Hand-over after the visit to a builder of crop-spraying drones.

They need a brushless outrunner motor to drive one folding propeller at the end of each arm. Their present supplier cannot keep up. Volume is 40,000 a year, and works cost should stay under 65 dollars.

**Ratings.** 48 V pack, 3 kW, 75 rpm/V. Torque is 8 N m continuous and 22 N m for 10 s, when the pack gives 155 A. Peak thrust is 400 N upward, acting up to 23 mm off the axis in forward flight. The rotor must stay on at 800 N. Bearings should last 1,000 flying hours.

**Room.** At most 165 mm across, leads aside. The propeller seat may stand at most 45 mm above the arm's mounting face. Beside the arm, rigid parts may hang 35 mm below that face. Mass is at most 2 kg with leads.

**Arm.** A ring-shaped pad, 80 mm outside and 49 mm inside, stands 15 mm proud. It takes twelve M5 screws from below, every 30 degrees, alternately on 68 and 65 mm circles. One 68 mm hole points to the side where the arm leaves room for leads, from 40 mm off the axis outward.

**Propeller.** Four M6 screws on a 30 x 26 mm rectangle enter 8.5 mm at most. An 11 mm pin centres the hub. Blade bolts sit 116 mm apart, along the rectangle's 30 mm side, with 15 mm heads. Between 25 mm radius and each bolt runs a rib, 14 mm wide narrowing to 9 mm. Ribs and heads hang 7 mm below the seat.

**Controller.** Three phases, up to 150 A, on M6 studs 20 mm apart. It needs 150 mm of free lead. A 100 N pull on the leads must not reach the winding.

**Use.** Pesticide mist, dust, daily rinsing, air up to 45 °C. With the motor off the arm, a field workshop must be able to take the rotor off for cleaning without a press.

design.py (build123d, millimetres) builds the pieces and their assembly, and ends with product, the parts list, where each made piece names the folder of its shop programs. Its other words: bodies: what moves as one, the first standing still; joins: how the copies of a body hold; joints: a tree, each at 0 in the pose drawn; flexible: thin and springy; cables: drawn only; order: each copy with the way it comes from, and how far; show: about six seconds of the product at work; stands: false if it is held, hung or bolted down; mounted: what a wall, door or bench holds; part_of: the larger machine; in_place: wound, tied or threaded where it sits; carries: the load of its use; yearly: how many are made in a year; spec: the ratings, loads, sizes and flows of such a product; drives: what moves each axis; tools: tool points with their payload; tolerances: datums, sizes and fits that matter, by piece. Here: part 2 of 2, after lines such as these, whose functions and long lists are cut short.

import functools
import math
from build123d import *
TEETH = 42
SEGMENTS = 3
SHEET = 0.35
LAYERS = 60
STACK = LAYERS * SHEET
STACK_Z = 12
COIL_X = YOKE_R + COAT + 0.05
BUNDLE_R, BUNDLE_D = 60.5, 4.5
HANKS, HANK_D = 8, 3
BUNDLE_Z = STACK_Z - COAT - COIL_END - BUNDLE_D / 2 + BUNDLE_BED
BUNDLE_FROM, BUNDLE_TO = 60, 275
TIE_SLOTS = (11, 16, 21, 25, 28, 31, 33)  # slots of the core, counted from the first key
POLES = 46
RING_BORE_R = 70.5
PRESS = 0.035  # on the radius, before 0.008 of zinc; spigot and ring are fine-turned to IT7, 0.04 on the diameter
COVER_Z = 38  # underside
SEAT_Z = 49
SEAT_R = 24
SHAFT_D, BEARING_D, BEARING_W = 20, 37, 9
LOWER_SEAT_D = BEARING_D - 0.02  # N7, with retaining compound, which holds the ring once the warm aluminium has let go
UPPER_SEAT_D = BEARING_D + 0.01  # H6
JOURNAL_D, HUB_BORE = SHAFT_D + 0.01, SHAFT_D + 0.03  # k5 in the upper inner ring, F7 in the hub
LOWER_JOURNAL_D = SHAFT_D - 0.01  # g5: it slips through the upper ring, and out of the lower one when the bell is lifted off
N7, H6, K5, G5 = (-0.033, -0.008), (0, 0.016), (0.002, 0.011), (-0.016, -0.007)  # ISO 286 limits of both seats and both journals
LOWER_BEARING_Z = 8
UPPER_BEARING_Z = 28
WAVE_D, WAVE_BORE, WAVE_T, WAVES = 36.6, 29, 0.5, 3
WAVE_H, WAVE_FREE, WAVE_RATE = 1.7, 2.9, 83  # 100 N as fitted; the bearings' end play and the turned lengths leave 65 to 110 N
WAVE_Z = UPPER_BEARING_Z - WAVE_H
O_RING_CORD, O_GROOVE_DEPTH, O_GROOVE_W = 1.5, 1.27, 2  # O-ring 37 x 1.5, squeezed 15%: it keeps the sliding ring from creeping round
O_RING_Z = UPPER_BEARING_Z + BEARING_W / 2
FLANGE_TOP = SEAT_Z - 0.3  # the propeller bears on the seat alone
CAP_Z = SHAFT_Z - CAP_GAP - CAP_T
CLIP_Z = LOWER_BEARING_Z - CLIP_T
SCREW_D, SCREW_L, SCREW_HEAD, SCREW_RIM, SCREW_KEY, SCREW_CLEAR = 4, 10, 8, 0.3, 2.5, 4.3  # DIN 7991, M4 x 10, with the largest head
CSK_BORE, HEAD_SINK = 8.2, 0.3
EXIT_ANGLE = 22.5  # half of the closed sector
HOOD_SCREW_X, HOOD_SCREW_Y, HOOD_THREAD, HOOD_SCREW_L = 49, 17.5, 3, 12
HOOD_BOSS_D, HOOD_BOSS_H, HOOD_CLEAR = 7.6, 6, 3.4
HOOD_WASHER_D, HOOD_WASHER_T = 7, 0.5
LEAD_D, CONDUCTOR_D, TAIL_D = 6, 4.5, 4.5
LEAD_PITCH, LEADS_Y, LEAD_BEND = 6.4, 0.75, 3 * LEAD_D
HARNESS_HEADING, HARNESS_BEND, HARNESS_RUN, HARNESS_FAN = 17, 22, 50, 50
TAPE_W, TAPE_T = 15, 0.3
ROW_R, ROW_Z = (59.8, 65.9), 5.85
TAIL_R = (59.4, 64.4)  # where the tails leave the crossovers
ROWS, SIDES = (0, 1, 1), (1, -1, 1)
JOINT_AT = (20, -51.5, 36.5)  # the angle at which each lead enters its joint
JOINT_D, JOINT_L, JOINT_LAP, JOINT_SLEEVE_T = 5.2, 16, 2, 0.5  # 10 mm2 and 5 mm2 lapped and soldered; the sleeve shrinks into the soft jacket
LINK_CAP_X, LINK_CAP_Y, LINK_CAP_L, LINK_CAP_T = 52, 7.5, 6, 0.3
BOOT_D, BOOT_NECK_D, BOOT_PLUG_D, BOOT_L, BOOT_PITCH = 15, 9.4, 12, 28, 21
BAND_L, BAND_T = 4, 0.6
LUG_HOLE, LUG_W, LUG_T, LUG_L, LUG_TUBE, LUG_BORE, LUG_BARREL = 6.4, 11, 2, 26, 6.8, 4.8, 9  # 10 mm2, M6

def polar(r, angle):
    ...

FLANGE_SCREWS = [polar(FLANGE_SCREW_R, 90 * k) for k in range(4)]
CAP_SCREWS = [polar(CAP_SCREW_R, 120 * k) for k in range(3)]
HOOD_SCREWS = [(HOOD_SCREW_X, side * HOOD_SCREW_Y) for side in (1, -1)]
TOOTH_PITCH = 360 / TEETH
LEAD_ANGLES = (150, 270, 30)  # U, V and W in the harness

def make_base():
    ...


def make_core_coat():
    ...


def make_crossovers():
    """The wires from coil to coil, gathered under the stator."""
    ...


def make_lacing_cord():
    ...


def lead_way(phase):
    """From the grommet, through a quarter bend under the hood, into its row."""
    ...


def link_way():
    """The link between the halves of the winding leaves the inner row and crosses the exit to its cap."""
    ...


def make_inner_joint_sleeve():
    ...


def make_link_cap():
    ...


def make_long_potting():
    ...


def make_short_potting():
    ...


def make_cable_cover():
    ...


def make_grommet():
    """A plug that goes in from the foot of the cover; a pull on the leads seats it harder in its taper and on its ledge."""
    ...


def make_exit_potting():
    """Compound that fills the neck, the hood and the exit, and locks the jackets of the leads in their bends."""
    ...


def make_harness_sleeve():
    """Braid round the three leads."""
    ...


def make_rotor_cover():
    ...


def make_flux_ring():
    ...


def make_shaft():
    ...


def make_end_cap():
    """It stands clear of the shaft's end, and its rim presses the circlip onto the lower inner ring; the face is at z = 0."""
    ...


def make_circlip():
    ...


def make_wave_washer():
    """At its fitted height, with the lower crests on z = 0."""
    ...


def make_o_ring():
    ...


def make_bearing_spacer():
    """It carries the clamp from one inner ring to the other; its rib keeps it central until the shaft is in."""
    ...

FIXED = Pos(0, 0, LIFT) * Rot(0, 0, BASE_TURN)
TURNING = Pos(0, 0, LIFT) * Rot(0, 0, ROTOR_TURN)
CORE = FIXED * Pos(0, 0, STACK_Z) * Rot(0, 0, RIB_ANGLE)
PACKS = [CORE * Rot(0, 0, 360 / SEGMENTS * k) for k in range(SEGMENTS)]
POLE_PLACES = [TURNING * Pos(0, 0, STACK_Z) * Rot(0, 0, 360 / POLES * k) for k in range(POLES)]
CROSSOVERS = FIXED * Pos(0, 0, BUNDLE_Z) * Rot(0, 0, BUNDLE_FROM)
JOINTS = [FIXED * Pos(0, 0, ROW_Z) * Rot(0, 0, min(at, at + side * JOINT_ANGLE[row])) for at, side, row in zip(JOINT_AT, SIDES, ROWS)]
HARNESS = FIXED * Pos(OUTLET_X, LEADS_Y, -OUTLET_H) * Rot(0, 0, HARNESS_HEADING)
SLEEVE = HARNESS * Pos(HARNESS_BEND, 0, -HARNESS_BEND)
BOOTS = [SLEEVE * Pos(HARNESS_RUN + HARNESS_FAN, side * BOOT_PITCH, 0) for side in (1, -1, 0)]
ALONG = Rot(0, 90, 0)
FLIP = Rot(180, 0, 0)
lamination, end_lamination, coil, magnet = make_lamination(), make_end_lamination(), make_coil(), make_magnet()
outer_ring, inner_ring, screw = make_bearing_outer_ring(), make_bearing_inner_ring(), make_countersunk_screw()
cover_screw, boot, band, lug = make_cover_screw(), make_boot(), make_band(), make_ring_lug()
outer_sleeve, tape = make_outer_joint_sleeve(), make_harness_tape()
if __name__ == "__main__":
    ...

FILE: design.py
    assembly = Compound(children=[
        FIXED * make_base(),  # Base-1
        *[pack * end_lamination for pack in PACKS],  # End lamination
        *[pack * Pos(0, 0, n * SHEET) * lamination for n in range(1, LAYERS) for pack in PACKS],  # Lamination
        CORE * make_core_coat(),  # Core coat-1
        *[CORE * Rot(0, 0, (k + 0.5) * TOOTH_PITCH) * Pos(COIL_X, 0, STACK / 2) * coil for k in range(TEETH)],  # Coil
        CROSSOVERS * make_crossovers(),  # Crossovers-1
        CROSSOVERS * make_lacing_cord(),  # Lacing cord-1
        JOINTS[0] * make_inner_joint_sleeve(),  # Inner joint sleeve-1
        *[place * outer_sleeve for place in JOINTS[1:]],  # Outer joint sleeve
        FIXED * Pos(LINK_CAP_X, LINK_CAP_Y, ROW_Z) * Rot(-90, 0, 0) * make_link_cap(),  # Link cap-1
        FIXED * make_long_potting(),  # Long potting-1
        FIXED * make_short_potting(),  # Short potting-1
        FIXED * make_exit_potting(),  # Exit potting-1
        FIXED * make_cable_cover(),  # Cable cover-1
        *[FIXED * Pos(x, y, -HOOD_BOSS_H) * FLIP * cover_screw for x, y in HOOD_SCREWS],  # Cover screw
        FIXED * make_grommet(),  # Grommet-1
        SLEEVE * ALONG * make_harness_sleeve(),  # Harness sleeve-1
        *[SLEEVE * Pos(x, 0, 0) * ALONG * tape for x in (0, HARNESS_RUN - TAPE_W)],  # Harness tape
        *[place * ALONG * boot for place in BOOTS],  # Boot
        BOOTS[0] * ALONG * band,  # Yellow band-1
        BOOTS[1] * ALONG * band,  # Blue band-1
        BOOTS[2] * ALONG * band,  # Green band-1
        *[place * Pos(BOOT_L + 1 - LUG_BARREL + LUG_L - LUG_W / 2, 0, -LUG_TUBE / 2) * Rot(0, 0, 180) * lug for place in BOOTS],  # Ring lug
        *[FIXED * Pos(0, 0, z) * outer_ring for z in (LOWER_BEARING_Z, UPPER_BEARING_Z)],  # Bearing outer ring
        *[TURNING * Pos(0, 0, z) * inner_ring for z in (LOWER_BEARING_Z, UPPER_BEARING_Z)],  # Bearing inner ring
        FIXED * Pos(0, 0, WAVE_Z) * make_wave_washer(),  # Wave washer-1
        FIXED * Pos(0, 0, O_RING_Z) * make_o_ring(),  # O-ring-1
        TURNING * Pos(0, 0, LOWER_BEARING_Z + BEARING_W) * make_bearing_spacer(),  # Bearing spacer-1
        TURNING * make_rotor_cover(),  # Rotor cover-1
        TURNING * make_flux_ring(),  # Flux ring-1
        *[place * magnet for place in POLE_PLACES[0::2]],  # North magnet
        *[place * magnet for place in POLE_PLACES[1::2]],  # South magnet
        TURNING * make_shaft(),  # Shaft-1
        *[TURNING * Pos(x, y, FLANGE_TOP - HEAD_SINK) * screw for x, y in FLANGE_SCREWS],  # Flange screw
        TURNING * Pos(0, 0, CLIP_Z) * Rot(0, 0, 120) * make_circlip(),  # Circlip-1
        TURNING * Pos(0, 0, CAP_Z) * make_end_cap(),  # End cap-1
        *[TURNING * Pos(x, y, CAP_Z + HEAD_SINK) * FLIP * screw for x, y in CAP_SCREWS],  # Cap screw
    ])


def copies(piece, count):
    return [f"{piece}-{k + 1}" for k in range(count)]


def spot(frame, *point):
    return [round(v, 2) for v in (frame * Pos(*point)).position]


def heading(frame, *way):
    return [round(v, 3) for v in (frame * Pos(*way)).position - frame.position]


def station(frame, point, way):
    return ["stator", spot(frame, *point), heading(frame, *way)]


def along(way, steps=6):
    return [station(FIXED, way @ (k / steps), way % (k / steps)) for k in range(steps + 1)]


def in_row(radius, first, last):
    """Stations under the grille from one angle to another, both included."""
    steps = math.ceil(abs(last - first) / 12)
    return [station(FIXED, (*polar(radius, a), ROW_Z), (*polar(1, a + math.copysign(90, last - first)), 0)) for a in (first + (last - first) * k / steps for k in range(steps + 1))]


def joint_ends(phase):
    """The angles at which the lead's jacket and the tail's sleeve end, inside the heat-shrink."""
    return [JOINT_AT[phase] + SIDES[phase] * math.degrees(length / ROW_R[ROWS[phase]]) for length in (JOINT_LAP, JOINT_L - JOINT_LAP)]


def lead(phase):
    """From the barrel of its lug, through boot, sleeve, grommet and potting, to its joint under the grille."""
    u, v = polar(LEAD_PITCH / math.sqrt(3), LEAD_ANGLES[phase] - HARNESS_HEADING)
    bend = [station(HARNESS, (HARNESS_BEND - x, v, -z), (-z, 0, x)) for x, z in (polar(HARNESS_BEND - u, a) for a in (90, 60, 30, 0))]
    way = lead_way(phase)
    return {"d": LEAD_D, "finish": "black rubber", "through": [
        *[station(BOOTS[phase], (x, 0, 0), (-1, 0, 0)) for x in (BOOT_L - LUG_BARREL + 1, -BAND_L / 2, -BAND_L - 1)], station(SLEEVE, (HARNESS_RUN, v, u), (-1, 0, 0)), *bend, *along(way),
        *in_row(ROW_R[ROWS[phase]], math.degrees(math.atan2((way @ 1).Y, (way @ 1).X)), joint_ends(phase)[0])[1:]]}


def conductor(phase):
    """The stripped end of a lead, crimped in the barrel."""
    return {"d": CONDUCTOR_D, "finish": "tin", "through": [station(BOOTS[phase], (x, 0, 0), (1, 0, 0)) for x in (BOOT_L - LUG_BARREL + 1, BOOT_L + 1)]}


def joint(phase):
    """The strands of a lead and its tail, lapped and soldered."""
    return {"d": JOINT_D, "finish": "tin", "through": in_row(ROW_R[ROWS[phase]], *joint_ends(phase))}


def tail(phase):
    """The ends of four coil groups in one sleeve, from the joint to the crossovers."""
    row, end = ROWS[phase], BUNDLE_FROM if SIDES[phase] > 0 else BUNDLE_TO - 360
    run = in_row(ROW_R[row], joint_ends(phase)[1], end)[:-1]
    return {"d": TAIL_D, "finish": "dark grey plastic", "through": [*run, station(FIXED, (*polar(TAIL_R[row], end), ROW_Z), (*polar(1, end + SIDES[phase] * 100), 0))]}


def strands(row, side):
    """They run on from the end of a sleeve into the crossovers."""
    end = BUNDLE_FROM if side > 0 else BUNDLE_TO
    stations = [(TAIL_R[row], end, ROW_Z), (BUNDLE_R, end + side * 18, BUNDLE_Z)]
    return {"d": HANK_D, "finish": "copper", "through": [station(FIXED, (*polar(r, a), z), (*polar(1, a + side * 90), 0)) for r, a, z in stations]}


def link():
    """The sleeved link between the halves of the winding, from the crossovers to its capped joint."""
    return {"d": TAIL_D, "finish": "dark grey plastic", "through": [
        *in_row(TAIL_R[0], BUNDLE_TO - 360, -EXIT_ANGLE)[:-1], *along(link_way()), station(FIXED, (LINK_CAP_X, LINK_CAP_Y + LINK_CAP_L - 2 * LINK_CAP_T, ROW_Z), (0, 1, 0))]}


def thread(d, pitch, first, last, male=False):
    return {"male": male, "d": d, "pitch": pitch, "from": list(first), "to": list(last)}


def fit(drawn, nominal, limits, z):
    """A seat or journal at a height, with its limits counted from the size as drawn."""
    return {"at": [0, drawn / 2, z], "size": [round(nominal + limit - drawn, 3) for limit in limits]}


SHEETS = copies("End lamination", SEGMENTS) + copies("Lamination", (LAYERS - 1) * SEGMENTS)
COILS, MAGNETS = copies("Coil", TEETH), copies("North magnet", POLES // 2) + copies("South magnet", POLES // 2)
BANDS, TAPES = ["Yellow band-1", "Blue band-1", "Green band-1"], copies("Harness tape", 2)
UP, DOWN, OUT = [0, 0, 1], [0, 0, -1], heading(HARNESS, 1, 0, 0)
BEARING = "deep-groove ball bearing 6904-2Z C3, 20 x 37 x 9"
COUNTERSUNK = {"material": "steel", "grams": 1.1, "threads": [thread(SCREW_D, 0.7, (0, 0, -2.3), (0, 0, -SCREW_L), male=True)]}
BAND = {"bought": "heat-shrink marker sleeve 9.5/4.8 x 4", "material": "polyolefin", "grams": 0.1}
JOINT_SLEEVE = {"bought": "heat-shrink tube 9.5/4.8 x 16, 150 C", "material": "polyolefin", "finish": "black rubber", "grams": 0.2}
FABRIC = {"material": "polyester fabric", "finish": "black fabric"}
MAGNET = {"material": "neodymium", "finish": "nickel", "grams": 2.3}
WINDING = {"bought": "enamelled copper winding wire 0.56, grade 2, class 180", "material": "copper", "finish": "copper"}  # one wire runs on from coil to coil
COMPOUND = {"bought": "black epoxy potting resin, non-sag, class H", "material": "epoxy resin", "finish": "black plastic"}
THRUST, PEAK_TORQUE = 400, 22

product = {
    "name": "Brushless outrunner motor for an agricultural drone, 136 x 21, 75 rpm/V",
    "yearly": 40000,
    "pieces": {
        "Base": {"folder": "base", "material": "aluminium A380", "finish": "#26272a paint"},  # an electrophoretic coat, as on the flux ring
        "End lamination": {"folder": "end_lamination", "material": "electrical steel M270-35A", "finish": "steel"},
        "Lamination": {"folder": "lamination", "material": "electrical steel M270-35A", "finish": "steel"},
        "Core coat": {"bought": "epoxy insulating resin powder, class H, fused on 0.25 thick", "material": "epoxy resin", "finish": "#6f9c46 plastic", "grams": 11},
        "Coil": {**WINDING, "grams": 4.6},
        "Crossovers": {**WINDING, "grams": 26},
        "Lacing cord": {"bought": "polyester lacing cord 0.8 mm", "material": "polyester cord", "finish": "#ead9ac plastic", "grams": 0.4},
        "Inner joint sleeve": JOINT_SLEEVE,
        "Outer joint sleeve": JOINT_SLEEVE,
        "Link cap": {"bought": "heat-shrink end cap 6/3 x 6", "material": "polyolefin", "finish": "#a89a3c plastic", "grams": 0.1},
        "Long potting": {**COMPOUND, "grams": 1},
        "Short potting": {**COMPOUND, "grams": 0.6},
        "Exit potting": {**COMPOUND, "grams": 6},
        "Cable cover": {"folder": "cable_cover", "material": "PA6-GF30 V0", "finish": "#26272a plastic"},
        "Cover screw": {"bought": f"socket screw with captive washer ISO 10644 M{HOOD_THREAD} x {HOOD_SCREW_L}, A2, with locking patch", "material": "stainless steel", "finish": "stainless steel",
                        "grams": 1.2, "threads": [thread(HOOD_THREAD, 0.5, (0, 0, 0), (0, 0, HOOD_WASHER_T - HOOD_SCREW_L), male=True)]},
        "Grommet": {"folder": "grommet", "material": "rubber EPDM", "finish": "black rubber"},
        "Harness sleeve": {**FABRIC, "bought": "braided polyester cable sleeve 12 mm", "grams": 1},
        "Harness tape": {**FABRIC, "bought": f"cloth harness tape {TAPE_W} mm", "grams": 0.2},
        "Boot": {"folder": "boot", "material": "silicone", "finish": "black rubber"},
        "Yellow band": {**BAND, "finish": "yellow plastic"},
        "Blue band": {**BAND, "finish": "#2a48b0 plastic"},
        "Green band": {**BAND, "finish": "#2fb89c plastic"},
        "Ring lug": {"bought": "bare ring terminal 10 mm2, M6", "material": "copper, tinned", "finish": "tin", "grams": 3.6},
        "Bearing outer ring": {"bought": BEARING, "material": "bearing steel", "finish": "ground steel", "grams": 26},
        "Bearing inner ring": {"bought": BEARING, "material": "bearing steel", "finish": "ground steel", "grams": 11},
        "Wave washer": {"bought": f"wave spring washer for bearing 6904, {WAVE_D} x {WAVE_BORE} x {WAVE_T}, free height {WAVE_FREE}, {WAVE_RATE * (WAVE_FREE - WAVE_H):.0f} N",
                        "material": "spring steel", "finish": "bright steel", "grams": 1.5, "flexible": True},
        "O-ring": {"bought": f"ORING {BEARING_D}x{O_RING_CORD}", "material": "rubber NBR", "finish": "black rubber"},
        "Bearing spacer": {"folder": "bearing_spacer", "material": "aluminium 6061-T6", "finish": "aluminium"},
        "Rotor cover": {"folder": "rotor_cover", "material": "aluminium 6061-T6", "finish": "#23252d anodised"},
        "Flux ring": {"folder": "flux_ring", "material": "mild steel S235", "finish": "#1d1e22 paint"},
        "North magnet": {**MAGNET, "bought": "neodymium segment magnet N45SH, 21 x 7.6 x 2, north on the flat face, nickel plated"},
        "South magnet": {**MAGNET, "bought": "neodymium segment magnet N45SH, 21 x 7.6 x 2, south on the flat face, nickel plated"},
        "Shaft": {"folder": "shaft", "material": "stainless steel 420", "finish": "stainless steel"},
        "Flange screw": {**COUNTERSUNK, "bought": "countersunk socket screw DIN 7991 M4 x 10, 10.9, black, with locking patch", "finish": "blackened steel"},
        "Circlip": {"bought": "shaft circlip DIN 471 20 x 1.2, groove 19 x 1.3", "material": "spring steel", "finish": "blackened spring steel", "grams": 1.3},
        "End cap": {"folder": "end_cap", "material": "alloy steel 42CrMo4", "finish": "#1d1e22 paint"},
        "Cap screw": {**COUNTERSUNK, "bought": "countersunk socket screw DIN 7991 M4 x 10, 10.9, zinc flake, with locking patch", "finish": "zinc steel"},
    },
    "bodies": {
        "stator": ["Base-1"],
        "rotor": ["Rotor cover-1", "Flux ring-1", *MAGNETS, "Shaft-1", *copies("Flange screw", 4), *copies("Bearing inner ring", 2),
                  "Bearing spacer-1", "Circlip-1", "End cap-1", *copies("Cap screw", 3)],
    },
    "joins": [
        *[[sheet, "Base-1", "glue"] for sheet in SHEETS[:-2 * SEGMENTS]],  # the top layers face the lead-in of the seat
        *[[below, above, "glue"] for below, above in zip(SHEETS, SHEETS[SEGMENTS:])],  # the strip's bonding varnish; until it is baked, the pegs hold each pack
        *[["Core coat-1", sheet, "glue"] for sheet in SHEETS[:SEGMENTS]],  # it is fused onto every sheet
        *[[coil, "Core coat-1", "tie"] for coil in COILS],  # wound tight, then varnished
        ["Lacing cord-1", "Crossovers-1", "tie"],
        *[["Crossovers-1", coil, "glue"] for coil in COILS[TIE_SLOTS[0]:TIE_SLOTS[-1]]],  # the varnish
        *[[f"{pad} potting-1", "Base-1", "glue"] for pad in ("Long", "Short", "Exit")],
        ["Exit potting-1", "Cable cover-1", "glue"],
        ["Inner joint sleeve-1", "Short potting-1", "glue"],
        ["Outer joint sleeve-1", "Long potting-1", "glue"],
        ["Grommet-1", "Cable cover-1", "press"],
        *[[tape, "Harness sleeve-1", "glue"] for tape in TAPES],
        *[[f"Boot-{k}", f"Ring lug-{k}", "press"] for k in (1, 2, 3)],  # stretched over the barrel once that is crimped
        ["Bearing outer ring-1", "Base-1", "press"],
        ["Bearing outer ring-1", "Base-1", "glue"],
        ["Bearing inner ring-2", "Shaft-1", "press"],
        ["Flux ring-1", "Rotor cover-1", "press"],
        ["Flux ring-1", "Rotor cover-1", "glue"],
        *[[magnet, "Flux ring-1", "glue"] for magnet in MAGNETS],
        ["Circlip-1", "Shaft-1", "snap"],
    ],
    "tolerances": {
        "Base": {"features": [fit(LOWER_SEAT_D, BEARING_D, N7, LOWER_BEARING_Z + z) for z in (1, BEARING_W - 1)]
                 + [fit(UPPER_SEAT_D, BEARING_D, H6, O_RING_Z + z) for z in (-O_GROOVE_W, O_GROOVE_W)]},
        "Shaft": {"features": [fit(LOWER_JOURNAL_D, SHAFT_D, G5, LOWER_BEARING_Z + BEARING_W / 2), fit(JOURNAL_D, SHAFT_D, K5, UPPER_BEARING_Z + BEARING_W / 2)]},
        "Rotor cover": {"features": [{"at": [0, RING_BORE_R + PRESS, COVER_Z - 1], "size": "h7"}]},
        "Flux ring": {"features": [{"at": [0, RING_BORE_R, COVER_Z - 1], "size": "H7"}]},
    },
    "joints": [{"name": "rotor", "type": "hinge", "on": "stator", "moves": "rotor", "at": spot(FIXED, 0, 0, STACK_Z + STACK / 2), "axis": UP}],
    # The winding gives 0.15 N m for each ampere (rms) in the leads. At 48 V:
    #   rated        8 N m at 3200 rpm, 53 A in the leads: 2.7 kW out of 3 kW
    #   peak, 10 s   22 N m at 2850 rpm, 147 A in the leads: 6.6 kW out of 7.4 kW; a 1.2 m propeller takes 6.4 kW for 400 N
    "drives": [{"joint": "rotor", "by": ["Lamination-91", "North magnet-1"], "rated": 8, "peak": PEAK_TORQUE, "speed": 21600, "brake": False}],
    # The payload is the propeller's peak thrust, which pulls upward
    "tools": [{"on": "Rotor cover-1", "at": spot(TURNING, 0, 0, SEAT_Z), "payload_kg": 40}],
    "carries": [{"on": ["Rotor cover-1"], "newtons": THRUST, "way": UP}],
    # One rail: the drone's pack gives its speed controller 48 V, 63 A rated and 155 A for 10 s.
    # The controller drives three phases U, V, W with up to 150 A, on 10 mm2 silicone leads with M6 lugs.
    # It senses the rotor from the phases, brakes it and stops it; the motor has no sensor, brake or board.
    "cables": [*[cable(phase) for phase in range(3) for cable in (lead, conductor, joint, tail)], link(), *[strands(row, side) for row in (0, 1) for side in (1, -1)]],
    "order": [
        {"put": ["Base-1"]},
        {"put": ["Bearing outer ring-1", "Bearing inner ring-1"], "from": DOWN, "travel": 25},
        {"put": ["Bearing spacer-1"], "from": UP, "travel": 25},
        {"put": ["Wave washer-1"], "from": UP, "travel": 15},
        {"put": ["O-ring-1"], "from": UP, "travel": 10},
        # The die stacks these sheets itself, and delivers each pack whole
        *[{"group": f"pack {k + 1}", "steps": [{"put": [SHEETS[k]]}, *[{"put": [sheet], "from": UP, "travel": 3} for sheet in SHEETS[k + SEGMENTS::SEGMENTS]]]} for k in range(SEGMENTS)],
        {"group": "wound stator", "steps": [
            {"put": ["@pack 1"]},
            *[{"put": [f"@pack {k + 1}"], "from": UP, "travel": 25} for k in range(1, SEGMENTS)],  # round a mandrel, on which the core is clamped at 2 MPa and baked for 1 h at 190 C
            {"put": ["Core coat-1"], "in_place": "poured"},  # sprayed on as powder and baked
            {"put": [*COILS, "Crossovers-1"], "in_place": "wound"},
            {"put": ["Lacing cord-1"], "in_place": "tied"},
        ]},
        # The leads are soldered and sleeved on the wound stator and fed through the exit; the sleeves come down with it
        {"put": ["Inner joint sleeve-1", *copies("Outer joint sleeve", 2)], "from": UP, "travel": 40},
        {"put": ["@wound stator"], "from": UP, "travel": 40},
        {"put": ["Link cap-1"], "from": DOWN, "travel": 12},
        {"put": ["Long potting-1", "Short potting-1"], "in_place": "poured"},
        {"group": "cable exit", "steps": [{"put": ["Cable cover-1"]}, {"put": ["Grommet-1"], "from": UP, "travel": 18}]},
        {"put": ["@cable exit"], "from": DOWN, "travel": 15},  # slid along the leads
        {"put": copies("Cover screw", 2), "from": DOWN, "travel": 20},
        {"put": ["Exit potting-1"], "in_place": "poured"},  # through the open side of the hood
        {"put": ["Harness sleeve-1"], "in_place": "threaded"},
        {"put": TAPES, "in_place": "wound"},
        {"put": BANDS, "from": OUT, "travel": 55},
        {"put": copies("Boot", 3), "from": OUT, "travel": 45},
        {"put": copies("Ring lug", 3), "from": OUT, "travel": 20},
        {"group": "bell", "steps": [
            {"put": ["Rotor cover-1"]},
            {"put": ["Flux ring-1"], "from": DOWN, "travel": 15},
            {"put": MAGNETS[:POLES // 2], "from": DOWN, "travel": 25},
            {"put": MAGNETS[POLES // 2:], "from": DOWN, "travel": 25},
            {"put": ["Shaft-1"], "from": UP, "travel": 50},
            {"put": copies("Flange screw", 4), "from": UP, "travel": 15},  # the bell is then balanced with putty, which is left out
            {"put": ["Bearing outer ring-2", "Bearing inner ring-2"], "from": DOWN, "travel": 40},  # pressed on by its inner ring
        ]},
        {"put": ["@bell"], "from": UP, "travel": 45},  # on a guide, against the pull of the magnets; it lifts off again the same way
        {"put": ["Circlip-1"], "from": DOWN, "travel": 12},
        {"put": ["End cap-1"], "from": DOWN, "travel": 12},
        {"put": copies("Cap screw", 3), "from": DOWN, "travel": 16},  # 2.5 N m each
    ],
    "show": [
        {"move": {"rotor": 180}, "seconds": 1.5},
        {"move": {"rotor": 1620}, "seconds": 3, "steady": True},
        {"move": {"rotor": 1800}, "seconds": 1.5},
    ],
    "stands": False,
    "mounted": ["Base-1"],
    "part_of": "agricultural drone",
    "spec": {"grams": 1700, "volts": 48, "watts": 3000,
             "loads": [{"joint": "rotor", "newton_metres": PEAK_TORQUE},
                       {"on": "Rotor cover-1", "newtons": 2 * THRUST, "way": UP, "at": spot(TURNING, 0, 0, SEAT_Z)},
                       {"on": "Rotor cover-1", "newtons": THRUST, "way": UP, "at": spot(TURNING, 0, SEAT_R - 1, SEAT_Z)}]},
}
